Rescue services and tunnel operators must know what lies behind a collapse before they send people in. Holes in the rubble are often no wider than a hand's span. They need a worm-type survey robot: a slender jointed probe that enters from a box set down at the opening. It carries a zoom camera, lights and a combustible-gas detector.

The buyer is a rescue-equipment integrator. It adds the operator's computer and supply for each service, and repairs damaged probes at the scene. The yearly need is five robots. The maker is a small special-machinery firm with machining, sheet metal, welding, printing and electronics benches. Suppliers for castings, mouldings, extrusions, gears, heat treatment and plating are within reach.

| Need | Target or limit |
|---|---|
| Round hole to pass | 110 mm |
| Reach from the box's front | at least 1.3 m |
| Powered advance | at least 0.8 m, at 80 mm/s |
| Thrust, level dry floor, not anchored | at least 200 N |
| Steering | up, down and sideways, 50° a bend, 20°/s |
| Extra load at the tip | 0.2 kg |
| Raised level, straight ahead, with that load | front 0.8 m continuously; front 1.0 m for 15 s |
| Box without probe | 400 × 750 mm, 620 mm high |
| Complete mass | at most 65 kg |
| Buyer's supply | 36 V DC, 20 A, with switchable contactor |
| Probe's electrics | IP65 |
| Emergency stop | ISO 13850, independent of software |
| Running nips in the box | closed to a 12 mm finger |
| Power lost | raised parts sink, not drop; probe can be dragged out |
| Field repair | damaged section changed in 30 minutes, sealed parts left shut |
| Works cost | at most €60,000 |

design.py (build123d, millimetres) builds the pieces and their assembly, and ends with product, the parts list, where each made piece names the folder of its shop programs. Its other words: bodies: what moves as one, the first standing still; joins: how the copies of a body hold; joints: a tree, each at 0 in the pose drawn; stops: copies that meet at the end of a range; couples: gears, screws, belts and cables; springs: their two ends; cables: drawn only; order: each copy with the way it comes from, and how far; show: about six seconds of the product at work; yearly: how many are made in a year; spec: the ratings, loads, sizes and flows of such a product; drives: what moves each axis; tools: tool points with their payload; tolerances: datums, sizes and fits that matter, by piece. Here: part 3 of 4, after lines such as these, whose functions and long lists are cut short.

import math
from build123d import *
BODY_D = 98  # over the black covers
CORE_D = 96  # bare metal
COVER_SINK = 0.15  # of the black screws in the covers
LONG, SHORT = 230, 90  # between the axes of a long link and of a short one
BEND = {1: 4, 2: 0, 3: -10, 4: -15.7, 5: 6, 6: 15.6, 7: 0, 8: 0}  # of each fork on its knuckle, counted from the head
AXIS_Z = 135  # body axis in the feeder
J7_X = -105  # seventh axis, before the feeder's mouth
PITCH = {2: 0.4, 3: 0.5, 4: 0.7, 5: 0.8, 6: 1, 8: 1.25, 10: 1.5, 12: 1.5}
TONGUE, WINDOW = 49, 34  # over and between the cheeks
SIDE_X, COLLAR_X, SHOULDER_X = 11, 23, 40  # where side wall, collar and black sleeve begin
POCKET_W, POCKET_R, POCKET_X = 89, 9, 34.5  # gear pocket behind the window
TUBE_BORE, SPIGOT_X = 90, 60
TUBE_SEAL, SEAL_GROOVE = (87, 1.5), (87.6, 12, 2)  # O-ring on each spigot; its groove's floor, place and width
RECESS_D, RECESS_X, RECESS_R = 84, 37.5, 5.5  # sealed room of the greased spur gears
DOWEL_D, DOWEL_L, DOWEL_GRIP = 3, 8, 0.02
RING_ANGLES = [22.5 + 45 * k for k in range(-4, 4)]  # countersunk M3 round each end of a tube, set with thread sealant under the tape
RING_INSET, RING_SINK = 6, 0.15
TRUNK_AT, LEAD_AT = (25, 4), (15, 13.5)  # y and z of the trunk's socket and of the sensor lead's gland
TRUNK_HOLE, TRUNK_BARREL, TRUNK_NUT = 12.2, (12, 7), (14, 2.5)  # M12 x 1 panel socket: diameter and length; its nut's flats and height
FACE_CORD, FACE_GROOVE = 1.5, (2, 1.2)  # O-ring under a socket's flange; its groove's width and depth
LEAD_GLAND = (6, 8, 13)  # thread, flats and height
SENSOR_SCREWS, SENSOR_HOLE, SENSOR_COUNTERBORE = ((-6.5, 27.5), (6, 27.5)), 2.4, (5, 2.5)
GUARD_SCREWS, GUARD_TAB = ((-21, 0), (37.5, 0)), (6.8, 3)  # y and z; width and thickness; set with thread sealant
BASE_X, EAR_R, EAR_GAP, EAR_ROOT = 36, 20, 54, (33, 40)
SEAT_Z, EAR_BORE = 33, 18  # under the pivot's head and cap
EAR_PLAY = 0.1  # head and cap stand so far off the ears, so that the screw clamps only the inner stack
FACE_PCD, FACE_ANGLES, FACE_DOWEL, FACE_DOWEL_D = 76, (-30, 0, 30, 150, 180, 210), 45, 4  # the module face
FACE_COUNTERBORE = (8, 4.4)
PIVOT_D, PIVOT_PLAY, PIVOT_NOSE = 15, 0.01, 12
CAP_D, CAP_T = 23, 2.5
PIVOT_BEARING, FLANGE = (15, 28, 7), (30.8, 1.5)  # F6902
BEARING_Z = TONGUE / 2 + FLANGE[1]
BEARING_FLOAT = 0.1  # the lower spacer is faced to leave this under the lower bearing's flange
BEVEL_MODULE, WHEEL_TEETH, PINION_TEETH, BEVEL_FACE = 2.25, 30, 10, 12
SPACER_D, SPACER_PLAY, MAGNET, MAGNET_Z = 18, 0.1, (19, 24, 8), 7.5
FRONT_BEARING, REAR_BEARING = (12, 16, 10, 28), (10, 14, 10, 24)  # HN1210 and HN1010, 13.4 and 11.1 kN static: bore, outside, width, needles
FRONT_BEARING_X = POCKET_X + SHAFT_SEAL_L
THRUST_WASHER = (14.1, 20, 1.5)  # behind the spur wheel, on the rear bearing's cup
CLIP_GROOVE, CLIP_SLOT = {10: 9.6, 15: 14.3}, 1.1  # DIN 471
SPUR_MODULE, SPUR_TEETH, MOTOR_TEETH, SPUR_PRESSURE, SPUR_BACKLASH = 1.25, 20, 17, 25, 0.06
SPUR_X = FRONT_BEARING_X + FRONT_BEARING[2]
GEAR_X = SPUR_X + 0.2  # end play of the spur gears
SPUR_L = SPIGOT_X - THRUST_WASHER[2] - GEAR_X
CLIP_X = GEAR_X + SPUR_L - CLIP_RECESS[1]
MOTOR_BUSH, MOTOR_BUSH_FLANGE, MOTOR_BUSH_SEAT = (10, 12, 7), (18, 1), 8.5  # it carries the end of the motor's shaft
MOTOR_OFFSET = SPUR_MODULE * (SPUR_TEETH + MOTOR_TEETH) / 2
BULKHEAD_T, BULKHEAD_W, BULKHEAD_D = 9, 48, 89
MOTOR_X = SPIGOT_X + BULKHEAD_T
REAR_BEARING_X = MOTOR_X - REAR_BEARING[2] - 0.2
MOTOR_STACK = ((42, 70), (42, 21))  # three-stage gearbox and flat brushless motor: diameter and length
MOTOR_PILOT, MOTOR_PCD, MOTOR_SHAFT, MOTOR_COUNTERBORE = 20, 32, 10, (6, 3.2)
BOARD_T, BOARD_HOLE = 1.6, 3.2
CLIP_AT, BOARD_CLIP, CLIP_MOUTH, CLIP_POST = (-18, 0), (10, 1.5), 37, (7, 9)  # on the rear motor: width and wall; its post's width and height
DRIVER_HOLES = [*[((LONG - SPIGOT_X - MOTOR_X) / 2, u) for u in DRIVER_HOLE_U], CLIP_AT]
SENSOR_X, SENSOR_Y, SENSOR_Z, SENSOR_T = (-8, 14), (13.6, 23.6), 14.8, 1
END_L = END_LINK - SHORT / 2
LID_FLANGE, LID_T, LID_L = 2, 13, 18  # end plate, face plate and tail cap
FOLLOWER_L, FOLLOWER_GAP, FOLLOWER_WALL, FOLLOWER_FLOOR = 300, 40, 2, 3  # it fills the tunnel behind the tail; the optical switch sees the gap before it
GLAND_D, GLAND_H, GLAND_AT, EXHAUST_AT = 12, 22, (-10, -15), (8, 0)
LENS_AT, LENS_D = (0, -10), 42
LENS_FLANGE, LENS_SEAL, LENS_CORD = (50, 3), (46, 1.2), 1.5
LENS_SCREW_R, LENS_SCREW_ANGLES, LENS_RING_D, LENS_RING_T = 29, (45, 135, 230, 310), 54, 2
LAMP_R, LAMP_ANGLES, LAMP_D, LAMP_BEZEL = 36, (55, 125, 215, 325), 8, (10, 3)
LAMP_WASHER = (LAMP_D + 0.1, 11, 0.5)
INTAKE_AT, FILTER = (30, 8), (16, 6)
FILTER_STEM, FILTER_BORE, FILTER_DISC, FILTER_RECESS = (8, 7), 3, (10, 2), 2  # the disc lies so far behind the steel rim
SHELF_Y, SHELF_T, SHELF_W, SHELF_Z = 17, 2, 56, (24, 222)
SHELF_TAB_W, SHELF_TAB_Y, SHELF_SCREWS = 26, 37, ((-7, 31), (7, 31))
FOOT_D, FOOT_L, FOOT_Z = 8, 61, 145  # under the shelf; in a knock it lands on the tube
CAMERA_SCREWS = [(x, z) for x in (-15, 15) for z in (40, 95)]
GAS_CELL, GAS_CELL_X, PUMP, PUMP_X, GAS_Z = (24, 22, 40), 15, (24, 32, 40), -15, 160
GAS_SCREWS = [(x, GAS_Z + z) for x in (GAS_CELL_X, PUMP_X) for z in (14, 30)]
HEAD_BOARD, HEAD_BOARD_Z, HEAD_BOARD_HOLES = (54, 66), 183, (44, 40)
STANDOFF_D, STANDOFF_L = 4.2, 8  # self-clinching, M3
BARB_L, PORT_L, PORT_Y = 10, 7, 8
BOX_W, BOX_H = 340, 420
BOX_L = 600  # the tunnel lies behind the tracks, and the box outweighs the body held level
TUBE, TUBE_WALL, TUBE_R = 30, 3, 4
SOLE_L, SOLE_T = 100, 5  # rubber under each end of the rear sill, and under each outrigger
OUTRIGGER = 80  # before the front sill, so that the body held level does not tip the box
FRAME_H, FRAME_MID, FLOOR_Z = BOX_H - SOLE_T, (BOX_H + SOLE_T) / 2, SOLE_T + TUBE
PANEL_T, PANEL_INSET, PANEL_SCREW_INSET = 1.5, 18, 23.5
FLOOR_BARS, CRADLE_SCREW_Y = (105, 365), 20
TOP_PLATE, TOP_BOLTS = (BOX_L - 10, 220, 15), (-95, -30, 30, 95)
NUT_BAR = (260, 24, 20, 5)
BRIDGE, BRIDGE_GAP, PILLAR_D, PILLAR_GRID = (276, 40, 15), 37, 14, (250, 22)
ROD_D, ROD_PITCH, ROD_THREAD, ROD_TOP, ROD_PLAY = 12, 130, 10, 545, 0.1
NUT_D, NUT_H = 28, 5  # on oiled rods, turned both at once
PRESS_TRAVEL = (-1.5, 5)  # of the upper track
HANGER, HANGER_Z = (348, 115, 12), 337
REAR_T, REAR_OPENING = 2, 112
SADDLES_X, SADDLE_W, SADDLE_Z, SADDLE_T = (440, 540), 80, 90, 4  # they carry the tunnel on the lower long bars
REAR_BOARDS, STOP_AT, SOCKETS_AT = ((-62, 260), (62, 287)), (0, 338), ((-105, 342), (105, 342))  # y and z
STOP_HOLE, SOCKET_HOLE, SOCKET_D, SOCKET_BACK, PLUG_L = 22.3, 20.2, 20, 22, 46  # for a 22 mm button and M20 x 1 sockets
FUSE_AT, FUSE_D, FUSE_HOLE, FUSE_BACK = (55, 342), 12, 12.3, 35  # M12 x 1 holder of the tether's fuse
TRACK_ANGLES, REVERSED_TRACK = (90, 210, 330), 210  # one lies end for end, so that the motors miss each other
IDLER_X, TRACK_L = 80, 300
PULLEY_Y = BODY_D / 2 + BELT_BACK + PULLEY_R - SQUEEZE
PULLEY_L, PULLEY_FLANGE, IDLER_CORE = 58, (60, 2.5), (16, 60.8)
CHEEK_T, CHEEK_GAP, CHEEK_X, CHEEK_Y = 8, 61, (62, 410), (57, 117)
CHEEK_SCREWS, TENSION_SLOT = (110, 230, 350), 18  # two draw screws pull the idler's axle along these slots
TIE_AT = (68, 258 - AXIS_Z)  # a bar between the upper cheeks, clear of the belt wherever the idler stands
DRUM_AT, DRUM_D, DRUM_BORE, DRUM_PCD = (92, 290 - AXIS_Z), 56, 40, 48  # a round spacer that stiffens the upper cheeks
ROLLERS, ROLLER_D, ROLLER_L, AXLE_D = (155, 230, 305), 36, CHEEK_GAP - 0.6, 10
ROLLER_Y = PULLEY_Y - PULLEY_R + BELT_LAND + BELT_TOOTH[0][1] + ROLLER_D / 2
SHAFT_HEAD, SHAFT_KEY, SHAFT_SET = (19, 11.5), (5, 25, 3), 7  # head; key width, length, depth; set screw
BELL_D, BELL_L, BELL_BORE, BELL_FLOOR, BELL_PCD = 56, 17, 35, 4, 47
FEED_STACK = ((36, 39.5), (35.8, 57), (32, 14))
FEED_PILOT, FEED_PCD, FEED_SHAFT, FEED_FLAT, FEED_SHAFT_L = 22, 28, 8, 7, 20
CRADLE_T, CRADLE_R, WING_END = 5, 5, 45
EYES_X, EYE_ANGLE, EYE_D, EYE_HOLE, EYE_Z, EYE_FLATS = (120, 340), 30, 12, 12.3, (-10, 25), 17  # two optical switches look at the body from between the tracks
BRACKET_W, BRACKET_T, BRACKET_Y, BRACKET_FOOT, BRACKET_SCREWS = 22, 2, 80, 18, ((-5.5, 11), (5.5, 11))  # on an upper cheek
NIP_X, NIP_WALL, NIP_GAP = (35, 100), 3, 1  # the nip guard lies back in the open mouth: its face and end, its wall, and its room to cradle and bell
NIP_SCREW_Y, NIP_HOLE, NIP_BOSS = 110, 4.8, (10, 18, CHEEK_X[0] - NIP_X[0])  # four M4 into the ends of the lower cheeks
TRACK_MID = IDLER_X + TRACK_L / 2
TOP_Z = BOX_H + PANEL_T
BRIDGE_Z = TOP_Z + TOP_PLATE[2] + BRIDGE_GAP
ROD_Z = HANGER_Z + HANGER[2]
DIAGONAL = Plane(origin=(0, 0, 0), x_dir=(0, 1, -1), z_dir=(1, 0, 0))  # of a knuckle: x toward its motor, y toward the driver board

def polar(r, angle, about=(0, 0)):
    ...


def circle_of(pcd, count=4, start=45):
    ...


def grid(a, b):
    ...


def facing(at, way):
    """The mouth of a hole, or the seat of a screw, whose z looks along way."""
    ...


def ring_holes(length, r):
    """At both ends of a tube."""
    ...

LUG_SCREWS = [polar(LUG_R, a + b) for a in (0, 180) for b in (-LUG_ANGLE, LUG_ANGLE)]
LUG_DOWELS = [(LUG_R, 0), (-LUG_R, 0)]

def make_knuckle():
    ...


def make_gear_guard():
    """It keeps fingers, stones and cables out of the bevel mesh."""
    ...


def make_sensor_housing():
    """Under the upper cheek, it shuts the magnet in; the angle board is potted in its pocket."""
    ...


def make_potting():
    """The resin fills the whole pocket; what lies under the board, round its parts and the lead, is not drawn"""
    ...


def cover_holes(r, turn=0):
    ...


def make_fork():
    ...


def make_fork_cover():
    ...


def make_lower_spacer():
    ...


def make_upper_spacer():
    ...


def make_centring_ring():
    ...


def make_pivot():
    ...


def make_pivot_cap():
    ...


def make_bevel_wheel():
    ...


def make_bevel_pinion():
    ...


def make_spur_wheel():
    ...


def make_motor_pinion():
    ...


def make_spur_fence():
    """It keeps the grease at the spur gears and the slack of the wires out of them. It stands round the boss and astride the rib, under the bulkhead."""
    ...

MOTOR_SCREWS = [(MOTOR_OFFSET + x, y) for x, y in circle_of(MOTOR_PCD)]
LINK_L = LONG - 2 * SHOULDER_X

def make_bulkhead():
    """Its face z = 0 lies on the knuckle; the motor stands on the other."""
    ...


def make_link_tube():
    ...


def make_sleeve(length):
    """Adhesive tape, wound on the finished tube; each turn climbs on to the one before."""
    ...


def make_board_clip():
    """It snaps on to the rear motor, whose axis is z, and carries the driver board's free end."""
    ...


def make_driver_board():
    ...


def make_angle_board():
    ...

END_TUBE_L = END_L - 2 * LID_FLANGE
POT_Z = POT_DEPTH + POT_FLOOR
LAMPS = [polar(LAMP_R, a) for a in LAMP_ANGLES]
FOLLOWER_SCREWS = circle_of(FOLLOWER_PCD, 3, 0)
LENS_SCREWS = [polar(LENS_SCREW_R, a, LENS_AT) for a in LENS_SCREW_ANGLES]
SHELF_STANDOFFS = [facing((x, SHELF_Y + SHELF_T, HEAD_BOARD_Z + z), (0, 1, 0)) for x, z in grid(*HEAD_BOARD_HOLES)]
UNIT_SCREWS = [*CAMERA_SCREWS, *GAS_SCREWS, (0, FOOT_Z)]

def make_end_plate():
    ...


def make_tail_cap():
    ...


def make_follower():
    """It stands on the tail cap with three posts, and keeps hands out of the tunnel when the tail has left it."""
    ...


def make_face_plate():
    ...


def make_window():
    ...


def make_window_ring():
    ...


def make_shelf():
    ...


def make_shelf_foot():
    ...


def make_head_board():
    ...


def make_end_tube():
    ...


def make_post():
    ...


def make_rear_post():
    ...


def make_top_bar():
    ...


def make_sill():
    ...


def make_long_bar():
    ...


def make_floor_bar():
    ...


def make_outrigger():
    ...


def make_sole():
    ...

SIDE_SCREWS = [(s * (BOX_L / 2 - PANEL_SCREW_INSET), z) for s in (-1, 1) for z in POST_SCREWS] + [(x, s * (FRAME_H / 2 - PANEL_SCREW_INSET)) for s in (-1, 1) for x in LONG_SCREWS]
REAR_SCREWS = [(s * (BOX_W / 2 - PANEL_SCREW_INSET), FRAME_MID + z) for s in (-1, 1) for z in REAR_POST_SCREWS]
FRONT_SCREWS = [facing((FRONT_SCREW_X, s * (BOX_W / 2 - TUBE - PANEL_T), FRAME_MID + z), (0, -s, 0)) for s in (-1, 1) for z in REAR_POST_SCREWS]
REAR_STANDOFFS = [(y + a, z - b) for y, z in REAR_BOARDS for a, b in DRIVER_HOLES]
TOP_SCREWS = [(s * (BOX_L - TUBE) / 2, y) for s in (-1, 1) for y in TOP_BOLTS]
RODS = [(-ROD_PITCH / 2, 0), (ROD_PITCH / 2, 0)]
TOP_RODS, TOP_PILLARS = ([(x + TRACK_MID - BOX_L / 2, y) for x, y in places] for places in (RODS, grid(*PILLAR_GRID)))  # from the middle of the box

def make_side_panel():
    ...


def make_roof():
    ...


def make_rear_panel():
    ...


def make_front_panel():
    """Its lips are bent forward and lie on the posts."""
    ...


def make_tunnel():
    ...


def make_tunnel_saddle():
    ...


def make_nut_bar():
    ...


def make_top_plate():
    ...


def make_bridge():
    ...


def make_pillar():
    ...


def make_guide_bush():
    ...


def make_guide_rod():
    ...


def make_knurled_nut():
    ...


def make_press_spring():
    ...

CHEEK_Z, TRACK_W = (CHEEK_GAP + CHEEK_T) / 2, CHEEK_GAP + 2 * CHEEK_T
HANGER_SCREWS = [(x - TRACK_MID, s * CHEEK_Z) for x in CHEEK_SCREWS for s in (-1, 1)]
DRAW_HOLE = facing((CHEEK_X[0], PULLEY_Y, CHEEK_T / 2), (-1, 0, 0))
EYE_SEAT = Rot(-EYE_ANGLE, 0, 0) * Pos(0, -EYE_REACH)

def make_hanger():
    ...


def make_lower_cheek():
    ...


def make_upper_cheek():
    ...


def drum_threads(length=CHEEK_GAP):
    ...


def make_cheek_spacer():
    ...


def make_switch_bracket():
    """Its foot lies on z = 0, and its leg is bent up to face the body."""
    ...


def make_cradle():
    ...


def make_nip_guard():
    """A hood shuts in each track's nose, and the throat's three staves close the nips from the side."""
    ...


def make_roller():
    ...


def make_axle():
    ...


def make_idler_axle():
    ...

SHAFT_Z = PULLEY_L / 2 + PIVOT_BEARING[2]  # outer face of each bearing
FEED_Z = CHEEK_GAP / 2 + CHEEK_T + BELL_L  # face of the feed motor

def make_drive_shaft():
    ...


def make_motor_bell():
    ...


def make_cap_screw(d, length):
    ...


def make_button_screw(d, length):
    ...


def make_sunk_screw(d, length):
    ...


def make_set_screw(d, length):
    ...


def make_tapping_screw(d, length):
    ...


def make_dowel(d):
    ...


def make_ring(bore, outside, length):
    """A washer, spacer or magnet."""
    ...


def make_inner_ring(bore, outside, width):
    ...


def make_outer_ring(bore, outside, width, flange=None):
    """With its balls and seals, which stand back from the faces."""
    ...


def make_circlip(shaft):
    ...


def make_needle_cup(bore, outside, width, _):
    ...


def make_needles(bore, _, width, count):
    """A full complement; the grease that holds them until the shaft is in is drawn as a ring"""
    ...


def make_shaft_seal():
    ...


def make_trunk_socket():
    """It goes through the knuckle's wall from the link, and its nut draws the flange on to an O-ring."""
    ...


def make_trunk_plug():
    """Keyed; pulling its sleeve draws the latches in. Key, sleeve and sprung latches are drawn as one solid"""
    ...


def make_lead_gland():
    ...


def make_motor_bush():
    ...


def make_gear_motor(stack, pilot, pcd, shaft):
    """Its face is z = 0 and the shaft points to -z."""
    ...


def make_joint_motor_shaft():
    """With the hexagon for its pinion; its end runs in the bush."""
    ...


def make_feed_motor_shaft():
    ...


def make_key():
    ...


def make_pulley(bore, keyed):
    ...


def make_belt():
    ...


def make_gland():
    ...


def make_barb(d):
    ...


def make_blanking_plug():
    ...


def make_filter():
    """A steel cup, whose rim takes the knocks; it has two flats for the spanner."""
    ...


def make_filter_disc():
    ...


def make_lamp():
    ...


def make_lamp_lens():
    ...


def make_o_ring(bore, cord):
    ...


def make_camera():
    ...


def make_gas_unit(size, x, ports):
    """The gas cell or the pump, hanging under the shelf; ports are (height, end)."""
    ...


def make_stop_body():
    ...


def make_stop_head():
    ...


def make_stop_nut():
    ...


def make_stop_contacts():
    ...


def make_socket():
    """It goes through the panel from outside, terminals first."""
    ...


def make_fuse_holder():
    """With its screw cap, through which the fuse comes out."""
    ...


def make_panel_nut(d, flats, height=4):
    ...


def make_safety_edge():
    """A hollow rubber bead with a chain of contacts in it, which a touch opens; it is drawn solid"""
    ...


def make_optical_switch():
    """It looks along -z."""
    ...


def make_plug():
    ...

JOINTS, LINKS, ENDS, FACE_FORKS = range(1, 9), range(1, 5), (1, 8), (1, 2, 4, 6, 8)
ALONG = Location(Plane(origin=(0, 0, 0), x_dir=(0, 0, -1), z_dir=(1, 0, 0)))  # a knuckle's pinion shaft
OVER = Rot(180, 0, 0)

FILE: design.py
def flipped(x):
    """End for end, and a quarter turn on."""
    return Location(Plane(origin=(x, 0, 0), x_dir=(-1, 0, 0), z_dir=(0, 1, 0)))


def frame(at, x, z):
    return Location(Plane(origin=at, x_dir=x, z_dir=z))


def each(frames, places):
    return [a * (b if isinstance(b, Location) else Pos(*b)) for a in frames for b in places]


def level(points, z, turn=Location()):
    return [Pos(x, y, z) * turn for x, y in points]


def chain():
    at = {7: Pos(J7_X, 0, AXIS_Z), 8: Pos(J7_X, 0, AXIS_Z) * flipped(LONG)}
    for j in (6, 4, 2):
        at[j] = at[j + 1] * Rot(0, 0, BEND[j + 1]) * flipped(-SHORT) * Rot(0, 0, -BEND[j])
        at[j - 1] = at[j] * flipped(LONG)
    return [at[j] for j in JOINTS]


BEVEL_RATIO, SPUR_RATIO = WHEEL_TEETH / PINION_TEETH, SPUR_TEETH / MOTOR_TEETH
KNUCKLES = chain()
FORKS = [at * Rot(0, 0, BEND[j]) for j, at in zip(JOINTS, KNUCKLES)]
PINIONS = [at * ALONG * Rot(0, 0, BEVEL_RATIO * BEND[j]) for j, at in zip(JOINTS, KNUCKLES)]
BULKHEADS = each(KNUCKLES, [DIAGONAL.offset(SPIGOT_X).location])
MOTORS = each(BULKHEADS, [(MOTOR_OFFSET, 0, BULKHEAD_T)])
MOTOR_SHAFTS = [at * Rot(0, 0, (45 - BEVEL_RATIO * BEND[j]) * SPUR_RATIO) for j, at in zip(JOINTS, MOTORS)]
PIVOT_BEARINGS = [Pos(0, 0, BEARING_Z) * OVER, Pos(0, 0, -BEARING_Z - BEARING_FLOAT)]
PINION_SEATS = each(KNUCKLES, [ALONG])
ANGLE_BOARDS = each(KNUCKLES, [Pos(0, 0, SENSOR_Z) * OVER])
TRUNK_SOCKETS = each(KNUCKLES, [frame((RECESS_X, *TRUNK_AT), (0, 1, 0), (-1, 0, 0))])
TUBES = each(KNUCKLES[::2], [DIAGONAL.offset(SHOULDER_X).location])
DRIVERS = each(TUBES, [frame((0, BULKHEAD_W / 2, LINK_L / 2), (0, 0, 1), (0, 1, 0))])
BOARD_CLIPS = each(DRIVERS, [frame((CLIP_AT[0], -MOTOR_OFFSET, -BULKHEAD_W / 2), (0, -1, 0), (-1, 0, 0))])
FACES = each([FORKS[j - 1] for j in FACE_FORKS], [frame((-SHORT / 2, 0, 0), (0, -1, 0), (-1, 0, 0))])
END_PLATES = [FACES[0], FACES[-1]]
END_TUBES = each(END_PLATES, [(0, 0, LID_FLANGE)])
FACE, TAIL_CAP = each(END_PLATES, [Pos(0, 0, END_L) * Rot(0, 180, 0)])
HEAD_BOARD_AT = FACE * frame((0, SHELF_Y + STANDOFF_L, HEAD_BOARD_Z), (1, 0, 0), (0, 1, 0))
GLANDS = each(END_PLATES, [(*GLAND_AT, POT_Z)])
TAIL_SOCKET = TAIL_CAP * OVER
INTAKE = FACE * Pos(*INTAKE_AT) * OVER
SEAL_Z = SEAL_GROOVE[1] + SEAL_GROOVE[2] / 2  # from a spigot's shoulder
BARBS = [FACE * Pos(*INTAKE_AT, LID_T), END_PLATES[0] * Pos(*EXHAUST_AT, POT_Z)]

TRACKS = [Pos(TRACK_MID, 0, AXIS_Z) * Rot(a, 0, 0) * Rot(0, 180 * (a == REVERSED_TRACK), 0) * Pos(-TRACK_MID, 0) for a in TRACK_ANGLES]
PULLEYS = each(TRACKS, [(IDLER_X + TRACK_L, PULLEY_Y, 0)])
IDLERS = each(TRACKS, [(IDLER_X, PULLEY_Y, 0)])
ROLLER_PLACES = [(x, ROLLER_Y, 0) for x in ROLLERS]
AXLES = [*each(TRACKS, ROLLER_PLACES), TRACKS[0] * Pos(*TIE_AT)]
DRUM = TRACKS[0] * Pos(*DRUM_AT)
BRACKETS = [TRACKS[0] * frame((x, BRACKET_Y, -TRACK_W / 2), (-1, 0, 0), (0, 0, -1)) for x in EYES_X]
EYES = each(BRACKETS, [EYE_SEAT])
CHEEKS = [(0, 0, CHEEK_GAP / 2), (0, 0, -CHEEK_GAP / 2 - CHEEK_T)]
HOODS = [Pos(0, 0, AXIS_Z) * Rot(a, 0, 0) for a in TRACK_ANGLES]
NIP_SEATS = [hood * frame((x, NIP_SCREW_Y, s * CHEEK_Z), (0, 0, s), (-1, 0, 0)) for hood, x in zip(HOODS[1:], (2 * TRACK_MID - CHEEK_X[1], CHEEK_X[0])) for s in (-1, 1)]
DRIVE_BEARINGS = [Pos(0, 0, PULLEY_L / 2), OVER * Pos(0, 0, PULLEY_L / 2)]

TUBE_Y, TUBE_X, TUBE_Z = (BOX_W - TUBE) / 2, (TUBE / 2, BOX_L - TUBE / 2), (FLOOR_Z - TUBE / 2, BOX_H - TUBE / 2)
TOP = Pos(BOX_L / 2, 0, TOP_Z)
BRIDGE_AT = Pos(TRACK_MID, 0, BRIDGE_Z)
HANGER_AT = Pos(TRACK_MID, 0, HANGER_Z)
SIDES = [frame((BOX_L / 2, s * BOX_W / 2, FRAME_MID), (-s, 0, 0), (0, s, 0)) for s in (-1, 1)]
REAR = frame((BOX_L, 0, 0), (0, 1, 0), (1, 0, 0))
EDGES = [REAR * Pos(0, AXIS_Z, REAR_T), frame((NIP_X[0], 0, AXIS_Z), (0, 1, 0), (-1, 0, 0))]  # the leads leave at +y
FEED_DRIVERS = each([REAR], level(REAR_BOARDS, REAR_T - STANDOFF_L, OVER))
STOP = REAR * Pos(*STOP_AT, REAR_T)
SOCKETS = each([REAR], level(SOCKETS_AT, REAR_T))
FUSE = REAR * Pos(*FUSE_AT, REAR_T)

SCREWS = {  # maker, thread, length, seats; in metal they go in with removable thread-locker, which is not drawn
    "Motor screw": (make_cap_screw, 3, 10, each(BULKHEADS, level(MOTOR_SCREWS, MOTOR_COUNTERBORE[1], OVER))),
    "Bulkhead screw": (make_cap_screw, 3, 16, each(BULKHEADS, level(LUG_SCREWS, BULKHEAD_T))),
    "Sensor screw": (make_tapping_screw, 2.2, 9.5, each(KNUCKLES, level(SENSOR_SCREWS, TONGUE / 2 - SENSOR_COUNTERBORE[1]))),
    "Link screw": (make_sunk_screw, 3, 6, each(TUBES, ring_holes(LINK_L, CORE_D / 2 - RING_SINK))),
    "Cover screw": (make_sunk_screw, 3, 6, each(FORKS, cover_holes(BODY_D / 2 - COVER_SINK) + cover_holes(BODY_D / 2 - COVER_SINK, 180))),
    "Guard screw": (make_button_screw, 3, 6, each(KNUCKLES, [facing((POCKET_X - GUARD_TAB[1], *at), (-1, 0, 0)) for at in GUARD_SCREWS])),
    "Driver screw": (make_button_screw, 3, 6, each(FEED_DRIVERS, level(DRIVER_HOLES, BOARD_T)) + each(DRIVERS, level(DRIVER_HOLES[:2], BOARD_T))),
    "Clip screw": (make_tapping_screw, 2.9, 9.5, each(DRIVERS, [(*CLIP_AT, BOARD_T)])),
    "Face screw": (make_cap_screw, 4, 12, each(FORKS, [facing((-BASE_X - FACE_COUNTERBORE[1], *polar(FACE_PCD / 2, a)), (1, 0, 0)) for a in FACE_ANGLES])),
    "Pivot screw": (make_button_screw, 6, 12, each(FORKS, [(0, 0, SEAT_Z + EAR_PLAY + CAP_T)])),
    "End tube screw": (make_sunk_screw, 3, 6, each(END_TUBES, ring_holes(END_TUBE_L, CORE_D / 2 - RING_SINK))),
    "Follower screw": (make_cap_screw, 4, 50, each([TAIL_SOCKET], level(FOLLOWER_SCREWS, FOLLOWER_GAP + FOLLOWER_FLOOR))),
    "Window screw": (make_button_screw, 3, 6, each([FACE], level(LENS_SCREWS, LID_T + LENS_RING_T))),
    "Shelf screw": (make_button_screw, 3, 6, each([FACE], level(SHELF_SCREWS, LID_T + SHELF_T))),
    "Unit screw": (make_button_screw, 3, 6, each([FACE], [facing((x, SHELF_Y + SHELF_T, z), (0, 1, 0)) for x, z in UNIT_SCREWS])),
    "Head board screw": (make_button_screw, 3, 6, each([HEAD_BOARD_AT], level(grid(*HEAD_BOARD_HOLES), BOARD_T))),
    "Axle screw": (make_cap_screw, 5, 16, each(AXLES, [facing((0, 0, s * TRACK_W / 2), (0, 0, s)) for s in (1, -1)])),
    "Spacer screw": (make_cap_screw, 4, 16, each([DRUM], drum_threads(TRACK_W))),
    "Draw screw": (make_cap_screw, 4, 25, each(each(TRACKS, CHEEKS), [DRAW_HOLE])),
    "Bracket screw": (make_button_screw, 3, 8, each(BRACKETS, level(BRACKET_SCREWS, BRACKET_T))),
    "Bell screw": (make_cap_screw, 4, 25, each(PULLEYS, level(circle_of(BELL_PCD), FEED_Z))),
    "Feed motor screw": (make_cap_screw, 3, 8, each(PULLEYS, level(circle_of(FEED_PCD), FEED_Z - BELL_FLOOR, OVER))),
    "Set screw": (make_set_screw, 4, 6, each(PULLEYS, [facing((FEED_FLAT - FEED_SHAFT / 2 + 6, 0, SHAFT_Z + SHAFT_SET), (1, 0, 0))])),
    "Cheek screw": (make_cap_screw, 4, 12, each(TRACKS[1:], [facing((x, CHEEK_Y[1] + CRADLE_T, s * CHEEK_Z), (0, 1, 0)) for x in CHEEK_SCREWS for s in (-1, 1)])),
    "Cradle screw": (make_cap_screw, 3, 10, [Pos(x, s * CRADLE_SCREW_Y, FLOOR_Z + CRADLE_T) for x in FLOOR_BARS for s in (-1, 1)]),
    "Nip guard screw": (make_cap_screw, 4, 35, each(NIP_SEATS, [(0, 0, NIP_BOSS[2])])),
    "Hanger screw": (make_cap_screw, 4, 20, each([HANGER_AT], level(HANGER_SCREWS, HANGER[2]))),
    "Rod screw": (make_cap_screw, 6, 20, each([HANGER_AT], level(RODS, 0, OVER))),
    "Top screw": (make_cap_screw, 6, 65, each([TOP], level(TOP_SCREWS, TOP_PLATE[2]))),
    "Bridge screw": (make_cap_screw, 6, 65, each([BRIDGE_AT], level(grid(*PILLAR_GRID), BRIDGE[2]))),
    "Panel screw": (make_button_screw, 3, 6, each(SIDES, level(SIDE_SCREWS, PANEL_T)) + each([REAR], level(REAR_SCREWS, REAR_T)) + FRONT_SCREWS),
}


def screws(name):
    make, d, length, seats = SCREWS[name]
    screw = make(d, length)
    return [seat * screw for seat in seats]


def copies(piece, frames, places=(Location(),)):
    return [at * piece for at in each(frames, places)]


if __name__ == "__main__":
    assembly = Compound(children=[
        *copies(make_post(), [frame((TUBE_X[0], s * TUBE_Y, FRAME_MID), (0, s, 0), (0, 0, s)) for s in (-1, 1)]),  # Post
        *copies(make_rear_post(), [frame((TUBE_X[1], s * TUBE_Y, FRAME_MID), (0, s, 0), (0, 0, -s)) for s in (-1, 1)]),  # Rear post
        *copies(make_top_bar(), [frame((x, 0, TUBE_Z[1]), (0, 0, 1), (0, 1, 0)) for x in TUBE_X]),  # Top bar
        *copies(make_sill(), [frame((x, 0, TUBE_Z[0]), (0, 0, -1), (0, 1, 0)) for x in TUBE_X]),  # Sill
        *copies(make_long_bar(), [frame((BOX_L / 2, s * TUBE_Y, z), (0, s, 0), (s * up, 0, 0)) for up, z in zip((-1, 1), TUBE_Z) for s in (-1, 1)]),  # Long bar
        *copies(make_floor_bar(), [frame((x, 0, TUBE_Z[0]), (0, 0, 1), (0, 1, 0)) for x in FLOOR_BARS]),  # Floor bar
        *copies(make_outrigger(), [frame((-OUTRIGGER / 2, s * TUBE_Y, TUBE_Z[0]), (0, s, 0), (1, 0, 0)) for s in (-1, 1)]),  # Outrigger
        *copies(make_tunnel_saddle(), [Plane.YZ.offset(x).location for x in SADDLES_X]),  # Tunnel saddle
        Pos(0, 0, AXIS_Z) * make_tunnel(),  # Tunnel-1
        *copies(make_sole(), [Pos(SOLE_L / 2 + TUBE_R - OUTRIGGER, s * TUBE_Y) * Rot(0, 0, 90) for s in (-1, 1)] + [Pos(TUBE_X[1], s * (BOX_W - SOLE_L - TUBE_R) / 2) for s in (-1, 1)]),  # Sole
        *copies(make_side_panel(), SIDES),  # Side panel
        Pos(BOX_L / 2, 0, BOX_H) * make_roof(),  # Roof-1
        REAR * make_rear_panel(),  # Rear panel-1
        Location() * make_front_panel(),  # Front panel-1
        *copies(make_nut_bar(), [Pos(x, 0, BOX_H - TUBE - NUT_BAR[2] / 2) * Rot(0, 0, 90) for x in TUBE_X]),  # Nut bar
        TOP * make_top_plate(),  # Top plate-1
        *copies(make_pillar(), [TOP], level(TOP_PILLARS, TOP_PLATE[2])),  # Pillar
        BRIDGE_AT * make_bridge(),  # Bridge-1
        *copies(make_guide_bush(), [TOP], level(TOP_RODS, TOP_PLATE[2])),  # Guide bush
        *copies(make_guide_rod(), [HANGER_AT], level(RODS, HANGER[2])),  # Guide rod
        *copies(make_press_spring(), [HANGER_AT], level(RODS, HANGER[2])),  # Press spring
        *copies(make_knurled_nut(), each([BRIDGE_AT], [(0, 0, 0), (0, 0, NUT_H)]), level(RODS, BRIDGE[2] - PRESS_TRAVEL[0])),  # Knurled nut
        HANGER_AT * make_hanger(),  # Hanger-1
        Location() * make_cradle(),  # Cradle-1
        Location() * make_nip_guard(),  # Nip guard-1
        *copies(make_upper_cheek(), TRACKS[:1], CHEEKS),  # Upper cheek
        *copies(make_lower_cheek(), TRACKS[1:], CHEEKS),  # Lower cheek
        *copies(make_belt(), IDLERS),  # Track belt
        *copies(make_pulley(PIVOT_D, keyed=True), PULLEYS),  # Drive pulley
        *copies(make_drive_shaft(), PULLEYS),  # Drive shaft
        *copies(make_key(), PULLEYS, [Plane.YZ.offset(PIVOT_D / 2 - SHAFT_KEY[2]).location]),  # Key
        *copies(make_circlip(15), PULLEYS, [OVER * Pos(0, 0, SHAFT_Z)]),  # Drive circlip
        *copies(make_inner_ring(*PIVOT_BEARING), PULLEYS, DRIVE_BEARINGS),  # Drive bearing inner
        *copies(make_outer_ring(*PIVOT_BEARING, FLANGE), PULLEYS, DRIVE_BEARINGS),  # Drive bearing outer
        *copies(make_motor_bell(), PULLEYS, [(0, 0, FEED_Z - BELL_L)]),  # Motor bell
        *copies(make_gear_motor(FEED_STACK, FEED_PILOT, FEED_PCD, FEED_SHAFT), PULLEYS, [(0, 0, FEED_Z)]),  # Feed motor
        *copies(make_feed_motor_shaft(), PULLEYS, [(0, 0, FEED_Z)]),  # Feed motor shaft
        *copies(make_pulley(IDLER_CORE[0] + 0.1, keyed=False), IDLERS),  # Idler pulley
        *copies(make_ring(AXLE_D, *IDLER_CORE), IDLERS, [(0, 0, -IDLER_CORE[1] / 2)]),  # Idler core
        *copies(make_idler_axle(), IDLERS),  # Idler axle
        *copies(make_roller(), TRACKS, ROLLER_PLACES),  # Roller
        *copies(make_axle(), AXLES),  # Axle
        DRUM * make_cheek_spacer(),  # Cheek spacer-1
        *copies(make_switch_bracket(), BRACKETS),  # Switch bracket
        *copies(make_optical_switch(), EYES),  # Optical switch
        *copies(make_panel_nut(EYE_D, EYE_FLATS), EYES, [Pos(0, 0, BRACKET_T), OVER]),  # Switch nut
        STOP * make_stop_body(),  # Stop button body-1
        STOP * make_stop_head(),  # Stop button head-1
        STOP * make_stop_contacts(),  # Stop button contacts-1
        STOP * make_stop_nut(),  # Stop button nut-1
        SOCKETS[0] * make_socket(),  # Supply socket-1
        SOCKETS[1] * make_socket(),  # Tether socket-1
        *copies(make_panel_nut(SOCKET_D, 24), SOCKETS, [Pos(0, 0, -REAR_T) * OVER]),  # Socket nut
        *copies(make_plug(), [SOCKETS[1], TAIL_SOCKET]),  # Tether plug
        FUSE * make_fuse_holder(),  # Fuse holder-1
        FUSE * Pos(0, 0, -REAR_T) * OVER * make_panel_nut(FUSE_D, EYE_FLATS),  # Fuse holder nut-1
        *copies(make_safety_edge(), EDGES),  # Safety edge
        *copies(make_ring(3, STANDOFF_D, STANDOFF_L), each([REAR], level(REAR_STANDOFFS, REAR_T, OVER)) + each(each([FACE], SHELF_STANDOFFS), [(0, 0, -SHELF_T)])),  # Standoff
        *copies(make_knuckle(), KNUCKLES),  # Knuckle
        *copies(make_fork(), FORKS),  # Fork
        *copies(make_fork_cover(), FORKS, [Location(), OVER]),  # Fork cover
        *copies(make_centring_ring(), FACES),  # Centring ring
        *copies(make_dowel(FACE_DOWEL_D), FACES, [(*polar(FACE_PCD / 2, 180 - FACE_DOWEL), -DOWEL_L / 2)]),  # Face dowel
        *copies(make_pivot(), FORKS),  # Pivot
        *copies(make_pivot_cap(), FORKS),  # Pivot cap
        *copies(make_inner_ring(*PIVOT_BEARING), KNUCKLES, PIVOT_BEARINGS),  # Pivot bearing inner
        *copies(make_outer_ring(*PIVOT_BEARING, FLANGE), KNUCKLES, PIVOT_BEARINGS),  # Pivot bearing outer
        *copies(make_bevel_wheel(), FORKS),  # Bevel wheel
        *copies(make_lower_spacer(), FORKS),  # Lower spacer
        *copies(make_upper_spacer(), FORKS),  # Upper spacer
        *copies(make_ring(*MAGNET), FORKS, [(0, 0, MAGNET_Z)]),  # Ring magnet
        *copies(make_bevel_pinion(), PINIONS),  # Bevel pinion
        *copies(make_shaft_seal(), PINION_SEATS, [(0, 0, POCKET_X)]),  # Shaft seal
        *copies(make_needles(*FRONT_BEARING), PINION_SEATS, [(0, 0, FRONT_BEARING_X + FRONT_BEARING[2] / 2)]),  # Front bearing needles
        *copies(make_needle_cup(*FRONT_BEARING), PINION_SEATS, [(0, 0, FRONT_BEARING_X + FRONT_BEARING[2] / 2)]),  # Front bearing cup
        *copies(make_needles(*REAR_BEARING), PINION_SEATS, [(0, 0, REAR_BEARING_X + REAR_BEARING[2] / 2)]),  # Rear bearing needles
        *copies(make_needle_cup(*REAR_BEARING), PINION_SEATS, [(0, 0, REAR_BEARING_X + REAR_BEARING[2] / 2)]),  # Rear bearing cup
        *copies(make_ring(*THRUST_WASHER), PINION_SEATS, [(0, 0, GEAR_X + SPUR_L)]),  # Thrust washer
        *copies(make_spur_wheel(), PINIONS, [(0, 0, GEAR_X)]),  # Spur wheel
        *copies(make_circlip(10), PINIONS, [(0, 0, CLIP_X)]),  # Pinion circlip
        *copies(make_bulkhead(), BULKHEADS),  # Bulkhead
        *copies(make_dowel(DOWEL_D), BULKHEADS, level(LUG_DOWELS, -DOWEL_L / 2)),  # Bulkhead dowel
        *copies(make_gear_motor(MOTOR_STACK, MOTOR_PILOT, MOTOR_PCD, MOTOR_SHAFT + 2), MOTORS),  # Joint motor
        *copies(make_joint_motor_shaft(), MOTOR_SHAFTS),  # Joint motor shaft
        *copies(make_motor_pinion(), MOTOR_SHAFTS, [(0, 0, GEAR_X - MOTOR_X)]),  # Motor pinion
        *copies(make_motor_bush(), MOTORS, [(0, 0, SPUR_X - MOTOR_BUSH_FLANGE[1] - MOTOR_X)]),  # Motor bush
        *copies(make_gear_guard(), KNUCKLES),  # Gear guard
        *copies(make_spur_fence(), KNUCKLES, [DIAGONAL.location]),  # Spur fence
        *copies(make_trunk_socket(), TRUNK_SOCKETS),  # Trunk socket
        *copies(make_o_ring(TRUNK_BARREL[0], FACE_CORD), TRUNK_SOCKETS, [(0, 0, -FACE_GROOVE[1] / 2)]),  # Trunk socket seal
        *copies(make_panel_nut(TRUNK_BARREL[0], *TRUNK_NUT), TRUNK_SOCKETS, [(0, 0, RECESS_X - POCKET_X)]),  # Trunk socket nut
        *copies(make_trunk_plug(), TRUNK_SOCKETS),  # Trunk plug
        *copies(make_lead_gland(), KNUCKLES, [frame((RECESS_X, *LEAD_AT), (0, 1, -1), (1, 0, 0))]),  # Lead gland
        *copies(make_o_ring(*TUBE_SEAL), PINION_SEATS, [(0, 0, SHOULDER_X + SEAL_Z)]),  # Link seal
        *copies(make_angle_board(), ANGLE_BOARDS),  # Angle board
        *copies(make_sensor_housing(), KNUCKLES),  # Sensor housing
        *copies(make_potting(), KNUCKLES),  # Potting
        *copies(make_link_tube(), TUBES),  # Link tube
        *copies(make_sleeve(LINK_L), TUBES),  # Link sleeve
        *copies(make_board_clip(), BOARD_CLIPS),  # Board clip
        *copies(make_driver_board(), DRIVERS + FEED_DRIVERS),  # Driver board
        *copies(make_end_plate(), END_PLATES),  # End plate
        *copies(make_end_tube(), END_TUBES),  # End tube
        *copies(make_sleeve(END_L), END_PLATES),  # End sleeve
        *copies(make_o_ring(*TUBE_SEAL), [END_PLATES[0], FACE, END_PLATES[1], TAIL_CAP], [(0, 0, LID_FLANGE + SEAL_Z)]),  # Lid seal
        TAIL_CAP * make_tail_cap(),  # Tail cap-1
        TAIL_SOCKET * make_socket(),  # Tail socket-1
        TAIL_SOCKET * make_follower(),  # Follower-1
        TAIL_CAP * Pos(0, 0, FACE_GROOVE[1] / 2) * make_o_ring(SOCKET_D, FACE_CORD),  # Tail socket seal-1
        *copies(make_gland(), GLANDS),  # Gland
        END_PLATES[1] * Pos(*EXHAUST_AT, POT_Z) * make_blanking_plug(),  # Blanking plug-1
        FACE * make_face_plate(),  # Face plate-1
        FACE * Pos(*LENS_AT) * make_window(),  # Window-1
        FACE * Pos(*LENS_AT, LID_T - LENS_FLANGE[1] - LENS_SEAL[1] / 2) * make_o_ring(LENS_D, LENS_CORD),  # Window seal-1
        FACE * Pos(*LENS_AT, LID_T) * make_window_ring(),  # Window ring-1
        *copies(make_ring(*LAMP_WASHER), [FACE], level(LAMPS, 0, OVER)),  # Lamp washer
        *copies(make_lamp(), [FACE], level(LAMPS, -LAMP_WASHER[2], OVER)),  # Lamp
        *copies(make_lamp_lens(), [FACE], level(LAMPS, -LAMP_WASHER[2], OVER)),  # Lamp lens
        INTAKE * make_filter(),  # Intake filter-1
        INTAKE * make_filter_disc(),  # Intake filter disc-1
        BARBS[0] * make_barb(FILTER_STEM[0]),  # Intake barb-1
        BARBS[1] * make_barb(5),  # Hose barb-1
        FACE * make_shelf(),  # Shelf-1

        FACE * facing((0, SHELF_Y, FOOT_Z), (0, 1, 0)) * make_shelf_foot(),  # Shelf foot-1
        FACE * make_camera(),  # Camera-1
        FACE * make_gas_unit(GAS_CELL, GAS_CELL_X, [(PORT_Y, -1), (PORT_Y, 1)]),  # Gas sensor-1
        FACE * make_gas_unit(PUMP, PUMP_X, [(PORT_Y, 1), (-PORT_Y, 1)]),  # Pump-1
        HEAD_BOARD_AT * make_head_board(),  # Head board-1
        *screws("Motor screw"),  # Motor screw
        *screws("Bulkhead screw"),  # Bulkhead screw
        *screws("Sensor screw"),  # Sensor screw
        *screws("Link screw"),  # Link screw
        *screws("Cover screw"),  # Cover screw
        *screws("Guard screw"),  # Guard screw
        *screws("Driver screw"),  # Driver screw
        *screws("Clip screw"),  # Clip screw
        *screws("Face screw"),  # Face screw
        *screws("Pivot screw"),  # Pivot screw
        *screws("End tube screw"),  # End tube screw
        *screws("Follower screw"),  # Follower screw
        *screws("Window screw"),  # Window screw
        *screws("Shelf screw"),  # Shelf screw
        *screws("Unit screw"),  # Unit screw
        *screws("Head board screw"),  # Head board screw
        *screws("Axle screw"),  # Axle screw
        *screws("Spacer screw"),  # Spacer screw
        *screws("Draw screw"),  # Draw screw
        *screws("Bracket screw"),  # Bracket screw
        *screws("Bell screw"),  # Bell screw
        *screws("Feed motor screw"),  # Feed motor screw
        *screws("Set screw"),  # Set screw
        *screws("Cheek screw"),  # Cheek screw
        *screws("Cradle screw"),  # Cradle screw
        *screws("Nip guard screw"),  # Nip guard screw
        *screws("Hanger screw"),  # Hanger screw
        *screws("Rod screw"),  # Rod screw
        *screws("Top screw"),  # Top screw
        *screws("Bridge screw"),  # Bridge screw
        *screws("Panel screw"),  # Panel screw
    ])


# The product

X, Y, Z, BACK, UNDER = (1, 0, 0), (0, 1, 0), (0, 0, 1), (-1, 0, 0), (0, 0, -1)
WORLD = Location()
AL, AL_HARD, AL_SHEET, GEAR_STEEL, STAINLESS = "aluminium 6061-T6", "aluminium 7075-T6", "aluminium 5052-H32", "case-hardening steel 16MnCr5", "stainless steel 304"
JOINT_MOTOR = "brushless planetary gear motor 42 mm, 36 V, 30 W, 1.2 A, 216:1, 14 rpm, 15 N m, Hall sensors, winding thermistor"  # a flat motor merged with its gearbox, 22.5 N m at 1.8 A; a long shaft with a hexagon
FEED_MOTOR = "brushless planetary gear motor 36 mm, 36 V, 156:1, 38 rpm, 3 N m, Hall sensors, winding thermistor, side lead"  # 4.5 N m at 1 A
FLANGED_BEARING = "flanged ball bearing F6902-2RS 15 x 28 x 7"
IDLER = "timing idler pulley T10, 18 teeth, 50 wide, with ball bearings, bore 10"
STOP_BUTTON = "emergency stop button 22 mm, 40 mm head, twist release, 2 NC"
LAMP = "LED spot lamp M8, white, 12 V, 1 W, sealed"
CONNECTOR = "20 mm, 2 pins of 20 A and 8 of 3 A, 60 V, IP67"
TRUNK_CONNECTOR = "12 mm, keyed, 2 pins of 16 A and 6 of 2 A, 60 V, IP68"
INTAKE_FILTER = "stainless steel vent filter M8 with a recessed sintered PTFE disc and sealing washer"


def point(at, p=(0, 0, 0)):
    return [round(v, 3) for v in (at * Pos(*p)).position]


def heading(at, way):
    return [round(v, 5) for v in ((at * Pos(*way)).position - at.position).normalized()]


def of(name, k, count=1):
    """The k-th set of count copies."""
    return [f"{name}-{(k - 1) * count + i + 1}" for i in range(count)]


def all_of(k, **counts):
    return [copy for name, count in counts.items() for copy in of(name.replace("_", " "), k, count)]


def link_of(j):
    return f"link {(j + 1) // 2}"


def fork_of(j):
    return {1: "head", 8: "tail"}.get(j, f"short link {j // 2}")


def track_of(k):
    return "upper track" if k == 1 else "frame"


def made(name, material, finish, **more):
    return name, {"folder": name.lower().replace(" ", "_"), "material": material, "finish": finish, **more}


def bought(name, sold_as, material=None, finish=None, grams=None, **more):
    words = {"bought": sold_as, "material": material, "finish": finish, "grams": grams, **more}
    return name, {word: value for word, value in words.items() if value is not None}


def thread(d, start, end, male=False, pitch=None):
    return {"male": male, "d": d, "pitch": pitch or PITCH[d], "from": [round(v, 3) for v in start], "to": [round(v, 3) for v in end]}


def motor_threads(pcd):
    return [thread(3, (x, y, 0), (x, y, 7)) for x, y in circle_of(pcd)]


def shelf_threads(places):
    return [thread(3, (x, SHELF_Y, z), (x, SHELF_Y - 6, z)) for x, z in places]


STANDARDS = {make_cap_screw: "ISO4762 M", make_button_screw: "ISO7380 M", make_sunk_screw: "ISO10642 M", make_set_screw: "ISO4026 M", make_tapping_screw: "TAPPING "}
PIECES = dict([
    *[made(name, STAINLESS, "stainless steel") for name in ("Post", "Rear post", "Top bar", "Sill", "Long bar", "Floor bar", "Outrigger", "Tunnel", "Tunnel saddle")],
    *[made(name, "stainless steel 303", "stainless steel") for name in ("Axle", "Idler axle", "Drive shaft")],
    made("Guide rod", "stainless steel 420", "stainless steel", threads=[thread(ROD_THREAD, (0, 0, BRIDGE_Z - ROD_Z + 5), (0, 0, ROD_TOP - ROD_Z), male=True)]),
    made("Knurled nut", "stainless steel 303", "stainless steel", threads=[thread(ROD_THREAD, (0, 0, 0), (0, 0, NUT_H))]),
    *[made(name, AL_SHEET, "aluminium") for name in ("Side panel", "Roof", "Window ring", "Shelf")],
    *[made(name, AL_SHEET, "black anodise") for name in ("Rear panel", "Front panel", "Cradle", "Switch bracket")],
    *[made(name, AL, "aluminium") for name in ("Top plate", "Hanger", "Pillar", "Bridge", "Motor bell", "Centring ring", "Lower spacer", "Upper spacer", "Link tube", "End tube", "End plate", "Tail cap", "Shelf foot")],
    *[made(name, AL, "black anodise") for name in ("Nut bar", "Upper cheek", "Lower cheek", "Cheek spacer", "Face plate")],
    *[made(name, AL_HARD, "aluminium") for name in ("Knuckle", "Fork", "Bulkhead", "Pivot cap")],
    *[made(name, GEAR_STEEL, "nickel") for name in ("Bevel wheel", "Bevel pinion")],
    *[made(name, GEAR_STEEL, "steel") for name in ("Spur wheel", "Motor pinion")],
    made("Sole", "rubber NR", "black rubber"),
    *[made(name, "FR4", "green plastic") for name in ("Driver board", "Angle board", "Head board")],
    made("Pivot", "alloy steel 42CrMo4", "nickel"),
    *[made(name, "PA12", "black plastic") for name in ("Fork cover", "Gear guard", "Spur fence", "Sensor housing", "Board clip", "Nip guard", "Follower")],
    made("Window", "acrylic", "#8fc3e0 clear"),
    made("Guide bush", "brass C360", "brass"),
    made("Press spring", "spring steel", "steel"),
    made("Roller", "acetal (POM)", "black plastic"),
    *[bought(name, f"{STANDARDS[make]}{d}x{length}", finish="blackened steel" if name in ("Cover screw", "Nip guard screw") else "stainless steel") for name, (make, d, length, _) in SCREWS.items()],
    *[bought(name, JOINT_MOTOR, "steel", finish, grams, threads=threads) for name, finish, grams, threads in (("Joint motor", "black paint", 522, motor_threads(MOTOR_PCD)), ("Joint motor shaft", "steel", 28, None))],
    *[bought(name, FEED_MOTOR, "steel", "steel", grams, threads=threads) for name, grams, threads in (("Feed motor", 409, motor_threads(FEED_PCD)), ("Feed motor shaft", 11, None))],
    *[bought(f"{name} bearing {ring}", FLANGED_BEARING, "bearing steel 100Cr6", "steel", grams) for name in ("Pivot", "Drive") for ring, grams in (("inner", 6), ("outer", 13))],
    *[bought(f"{name} bearing {part}", "full-complement drawn cup needle bearing HN{0}{2}, {0} x {1} x {2}".format(*size), material, "steel", grams)
      for name, size, masses in (("Front", FRONT_BEARING, (2.53, 2.77)), ("Rear", REAR_BEARING, (2.25, 2.35)))
      for part, material, grams in zip(("cup", "needles"), ("case-hardened sheet steel", "bearing steel 100Cr6"), masses)],
    *[bought(name, "PVC pipe-wrap tape 38 x 0.5, self-adhesive, waterproof", "PVC", "black plastic", grams, flexible=True) for name, grams in (("Link sleeve", 58), ("End sleeve", 112))],
    *[bought(f"{name} circlip", f"shaft circlip DIN 471 {d} x 1, groove {CLIP_GROOVE[d]} x {CLIP_SLOT}", "spring steel", "blackened spring steel", grams, flexible=True)
      for name, d, grams in (("Pinion", 10, 0.43), ("Drive", 15, 0.75))],
    bought("Bulkhead dowel", f"ISO2338 {DOWEL_D}x{DOWEL_L}"),
    bought("Face dowel", f"ISO2338 {FACE_DOWEL_D}x{DOWEL_L}"),
    bought("Shaft seal", "sealing ring for needle bearings G 12 x 16 x 3", "rubber NBR", "black rubber", 0.6),
    bought("Motor bush", "flanged composite bush 10 x 12 x 7, flange 18", "mild steel strip with sintered bronze and PTFE lining", "tin-plated steel", 2.87),
    bought("Thrust washer", "thrust washer 14 x 20 x 1.5, sintered bronze", "sintered bronze", "bronze", 1.6),
    bought("Ring magnet", "ring magnet 24 x 19 x 8, neodymium N42, diametric", "neodymium", "nickel", 10),
    bought("Trunk socket", f"push-pull panel socket {TRUNK_CONNECTOR}, rear mounted, potted wires", "brass", "nickel", 10,
           threads=[thread(TRUNK_BARREL[0], (0, 0, 0), (0, 0, TRUNK_BARREL[1]), male=True, pitch=1)]),
    bought("Trunk socket nut", "thin panel nut M12 x 1, 14 across flats", "brass", "nickel", 1.3, threads=[thread(TRUNK_BARREL[0], (0, 0, 0), (0, 0, TRUNK_NUT[1]), pitch=1)]),
    bought("Trunk plug", f"push-pull cable plug {TRUNK_CONNECTOR}, moulded on", "PA6", "black plastic", 6),
    *[bought(f"{name} socket seal", f"ORING {d}x{FACE_CORD}") for name, d in (("Trunk", TRUNK_BARREL[0]), ("Tail", SOCKET_D))],
    bought("Lead gland", "miniature cable gland M6, brass, with O-ring, clamps 2 to 3.2 mm, IP68", "brass", "nickel", 5, threads=[thread(LEAD_GLAND[0], (0, 0, 0), (0, 0, -5), male=True)]),
    bought("Potting", "two-part polyurethane potting resin", "resin", "black plastic", 1),
    bought("Gland", "GLAND M12", finish="black plastic"),
    bought("Standoff", f"STANDOFF M3x{STANDOFF_L}"),  # self-clinching; its sunk head is left out
    *[bought(name, "ORING {}x{}".format(*TUBE_SEAL)) for name in ("Lid seal", "Link seal")],
    bought("Window seal", f"ORING {LENS_D}x{LENS_CORD}"),
    bought("Lamp", LAMP, "aluminium", "chrome", 3, threads=[thread(LAMP_D, (0, 0, 0), (0, 0, -LID_T), male=True)]),
    bought("Lamp lens", LAMP, "PC", "clear", 0.2),
    bought("Lamp washer", "flat sealing washer 8 x 11 x 0.5, polyamide", "PA6", "black plastic", 0.03),
    bought("Blanking plug", "blanking plug M5, brass, with sealing washer", "brass", "brass", 1.8, threads=[thread(5, (0, 0, 0), (0, 0, -4), male=True)]),
    bought("Intake filter", INTAKE_FILTER, "stainless steel 316", "stainless steel", 8.5, threads=[thread(FILTER_STEM[0], (0, 0, 0), (0, 0, -FILTER_STEM[1]), male=True)]),
    bought("Intake filter disc", INTAKE_FILTER, "PTFE", "white plastic", 0.2),
    *[bought(name, f"hose barb fitting M{d}, hose 3 mm, straight, brass, with sealing washer", "brass", "brass", grams, threads=[thread(d, (0, 0, 0), (0, 0, -4), male=True)])
      for name, d, grams in (("Intake barb", FILTER_STEM[0], 4), ("Hose barb", 5, 1.5))],
    bought("Camera", "block camera, 12 x zoom, autofocus, 12 V, 3 W", "PC", "black plastic", 210, threads=shelf_threads(CAMERA_SCREWS)),
    bought("Gas sensor", "combustible gas sensor, catalytic, in a flow cell, 12 V, 0.5 W, three wires, 4 to 20 mA output", "PC", "grey plastic", 30, threads=shelf_threads(GAS_SCREWS[:2])),
    bought("Pump", "diaphragm air pump 12 V, 1 W, 0.5 l/min", "PC", "black plastic", 45, threads=shelf_threads(GAS_SCREWS[2:])),
    bought("Track belt", "timing belt T10, 50 wide, endless, 780 long, 78 teeth, with a 3 mm rubber back", "rubber", "black rubber", 300, flexible=True),
    bought("Drive pulley", "timing pulley T10, 18 teeth, 50 wide, bore 15 with keyway", "aluminium", "aluminium", 290),
    bought("Idler pulley", IDLER, "aluminium", "aluminium", 270),
    bought("Idler core", IDLER, "steel", "steel", 50),
    bought("Key", "parallel key DIN 6885 A 5 x 5 x 25", "steel C45", "steel", 4.7),
    bought("Optical switch", "diffuse optical sensor M12, 3 to 5 V, range 40 mm with background suppression", "brass", "nickel", 14,
           threads=[thread(EYE_D, (0, 0, EYE_Z[0]), (0, 0, EYE_Z[1]), male=True, pitch=1)]),
    bought("Switch nut", "thin panel nut M12 x 1", "brass", "nickel", 4.6, threads=[thread(EYE_D, (0, 0, 0), (0, 0, 4), pitch=1)]),
    bought("Stop button body", STOP_BUTTON, "PA6", "black plastic", 14, threads=[thread(22, (0, 0, -13), (0, 0, -0.5), male=True, pitch=1.5)]),
    bought("Stop button head", STOP_BUTTON, "PA6", "red plastic", 14),
    bought("Stop button nut", STOP_BUTTON, "PA6", "grey plastic", 4, threads=[thread(22, (0, 0, -REAR_T - 6), (0, 0, -REAR_T), pitch=1.5)]),
    bought("Stop button contacts", STOP_BUTTON, "PA6", "grey plastic", 28),
    bought("Safety edge", "pressure-sensitive safety edge 17 x 20, hollow rubber profile bent to a ring, NC contact chain, 48 V, 0.5 A", "rubber EPDM", "black rubber", 90),
    bought("Fuse holder", "panel fuse holder M12 x 1, 20 A, screw cap, with a 15 A fuse", "PA6", "black plastic", 9, threads=[thread(FUSE_D, (0, 0, -10), (0, 0, 0), male=True, pitch=1)]),
    bought("Fuse holder nut", "thin panel nut M12 x 1", "brass", "nickel", 4.6, threads=[thread(FUSE_D, (0, 0, 0), (0, 0, 4), pitch=1)]),
    bought("Supply socket", f"circular panel socket {CONNECTOR}, bayonet", "brass", "nickel", 30, threads=[thread(SOCKET_D, (0, 0, -12), (0, 0, 0), male=True, pitch=1)]),
    *[bought(name, f"circular panel socket {CONNECTOR}, screw lock, {contacts}", "brass", "nickel", 30,
             threads=[thread(SOCKET_D, (0, 0, a), (0, 0, b), male=True, pitch=1) for a, b in ((-12, 0), (2.5, 13))]) for name, contacts in (("Tether socket", "female"), ("Tail socket", "male"))],
    bought("Socket nut", "thin panel nut M20 x 1", "brass", "nickel", 6, threads=[thread(SOCKET_D, (0, 0, 0), (0, 0, 4), pitch=1)]),
    bought("Tether plug", f"circular cable plug {CONNECTOR}", "PA6", "black plastic", 25, threads=[thread(SOCKET_D, (0, 0, 4), (0, 0, 13), pitch=1)]),  # one male and one female
])
STANDOFFS = of("Standoff", 1, len(REAR_STANDOFFS + SHELF_STANDOFFS))
IN_PANEL, IN_SHELF = STANDOFFS[:len(REAR_STANDOFFS)], STANDOFFS[len(REAR_STANDOFFS):]


def bodies():
    found = {"frame": of("Post", 1, 2)}
    put_on = lambda body, names: found.setdefault(body, []).extend(names)
    for j in JOINTS:
        put_on(link_of(j), all_of(j, Knuckle=1, Bulkhead=1, Bulkhead_dowel=2, Bulkhead_screw=4, Joint_motor=1, Motor_screw=4, Front_bearing_cup=1, Front_bearing_needles=1, Rear_bearing_cup=1,
                                  Rear_bearing_needles=1, Shaft_seal=1, Thrust_washer=1, Pivot_bearing_outer=2, Motor_bush=1, Gear_guard=1, Guard_screw=2, Spur_fence=1, Trunk_socket=1,
                                  Trunk_socket_seal=1, Trunk_socket_nut=1, Trunk_plug=1, Lead_gland=1, Sensor_housing=1, Angle_board=1, Potting=1, Sensor_screw=2, Link_seal=1, Link_screw=len(RING_ANGLES)))
        put_on(fork_of(j), all_of(j, Fork=1, Fork_cover=2, Cover_screw=4, Face_screw=len(FACE_ANGLES), Pivot=1, Pivot_cap=1, Pivot_screw=1, Pivot_bearing_inner=2, Bevel_wheel=1,
                                  Lower_spacer=1, Upper_spacer=1, Ring_magnet=1))
        put_on(f"pinion {j}", all_of(j, Bevel_pinion=1, Spur_wheel=1, Pinion_circlip=1))
        put_on(f"motor {j}", all_of(j, Joint_motor_shaft=1, Motor_pinion=1))
    for n in LINKS:
        put_on(f"link {n}", all_of(n, Link_tube=1, Link_sleeve=1, Driver_board=1, Board_clip=1, Clip_screw=1) + of("Driver screw", len(DRIVER_HOLES) + n, 2))
    for k, j in enumerate(FACE_FORKS, 1):
        put_on(fork_of(j), all_of(k, Centring_ring=1, Face_dowel=1))
    for k, j in enumerate(ENDS, 1):
        put_on(fork_of(j), all_of(k, End_plate=1, End_tube=1, End_sleeve=1, End_tube_screw=2 * len(RING_ANGLES), Lid_seal=2, Gland=1))
    put_on("tail", ["Tail cap-1", "Tail socket-1", "Tail socket seal-1", "Tether plug-2", "Blanking plug-1", "Follower-1", *of("Follower screw", 1, len(FOLLOWER_SCREWS))])
    put_on("head", IN_SHELF + all_of(1, Face_plate=1, Window=1, Window_seal=1, Window_ring=1, Window_screw=4, Lamp=4, Lamp_lens=4, Lamp_washer=4, Intake_filter=1, Intake_filter_disc=1, Intake_barb=1,
                                     Hose_barb=1, Shelf=1, Shelf_screw=2, Shelf_foot=1, Camera=1, Gas_sensor=1, Pump=1, Unit_screw=len(UNIT_SCREWS), Head_board=1, Head_board_screw=4))
    put_on("upper track", all_of(1, Hanger=1, Hanger_screw=6, Guide_rod=2, Rod_screw=2, Knurled_nut=4, Upper_cheek=2, Track_belt=1, Drive_bearing_outer=2, Motor_bell=1, Bell_screw=4,
                                 Feed_motor=1, Feed_motor_screw=4, Idler_core=1, Idler_axle=1, Draw_screw=2, Axle=3, Axle_screw=6, Switch_bracket=2, Bracket_screw=4, Optical_switch=2,
                                 Switch_nut=4, Cheek_spacer=1, Spacer_screw=4) + all_of(len(AXLES), Axle=1, Axle_screw=2))
    for k in (1, 2, 3):
        put_on(f"drive pulley {k}", all_of(k, Drive_pulley=1, Drive_shaft=1, Key=1, Drive_circlip=1, Drive_bearing_inner=2, Feed_motor_shaft=1, Set_screw=1))
        put_on(f"idler {k}", of("Idler pulley", k))
    for k in range(1, 10):
        put_on(f"roller {k}", of("Roller", k))
    put_on("stop button", ["Stop button head-1"])
    return found


def joins():
    found = [[f"{post}-{s}", f"{bar}-{k}", "weld"] for k, post in ((1, "Post"), (2, "Rear post")) for s in (1, 2) for bar in ("Top bar", "Sill")]
    found += [[f"Long bar-{k}", f"{post}-{2 - k % 2}", "weld"] for k in range(1, 5) for post in ("Post", "Rear post")]
    found += [[f"Floor bar-{k}", f"Long bar-{s}", "weld"] for k in (1, 2) for s in (1, 2)]
    found += [[f"Outrigger-{k}", other, "weld"] for k in (1, 2) for other in (f"Post-{k}", "Sill-1")] + [[f"Sole-{k}", f"Outrigger-{k}", "glue"] for k in (1, 2)]
    found += [[saddle, other, "weld"] for saddle in of("Tunnel saddle", 1, 2) for other in ("Long bar-1", "Long bar-2", "Tunnel-1")]
    found += [[bush, "Top plate-1", "press"] for bush in of("Guide bush", 1, 2)]
    found += [[standoff, "Rear panel-1" if standoff in IN_PANEL else "Shelf-1", "press"] for standoff in STANDOFFS]  # clinched: the sheet flows into a groove under the head
    found += [[f"Face dowel-{k}", f"Fork-{j}", "press"] for k, j in enumerate(FACE_FORKS, 1)]
    found += [[sole, f"Sill-{k}", "glue"] for k in (1, 2) for sole in of("Sole", k, 2)] + [["Safety edge-1", "Rear panel-1", "glue"], ["Safety edge-2", "Nip guard-1", "glue"]]
    found += [[f"{kind} sleeve-{k}", f"{kind} tube-{k}", "glue"] for kind, numbers in (("Link", LINKS), ("End", (1, 2))) for k in numbers]
    found += [[f"Board clip-{n}", f"Joint motor-{2 * n}", "snap"] for n in LINKS]
    for j in JOINTS:
        found += [[f"Ring magnet-{j}", f"Bevel wheel-{j}", "glue"], [f"Trunk plug-{j}", f"Trunk socket-{j}", "snap"], [f"Rear bearing cup-{j}", f"Bulkhead-{j}", "press"]]
        found += [[f"Potting-{j}", potted, "glue"] for potted in all_of(j, Sensor_housing=1, Angle_board=1)]
        found += [[pressed, f"Knuckle-{j}", "press"] for pressed in all_of(j, Bulkhead_dowel=2, Motor_bush=1, Front_bearing_cup=1, Shaft_seal=1)]
    return found


def hinge(name, on, moves, at, axis=Z, **more):
    return {"name": name, "type": "hinge", "on": on, "moves": moves, "at": point(at), "axis": heading(at, axis), **more}


def carries_link(j):
    """The chain hangs from link 4, so at the inner pitch axes the fork carries the knuckle."""
    return j in (2, 4, 6)


STRAIGHT = {f"J{j}": BEND[j] if carries_link(j) else -BEND[j] for j in JOINTS}
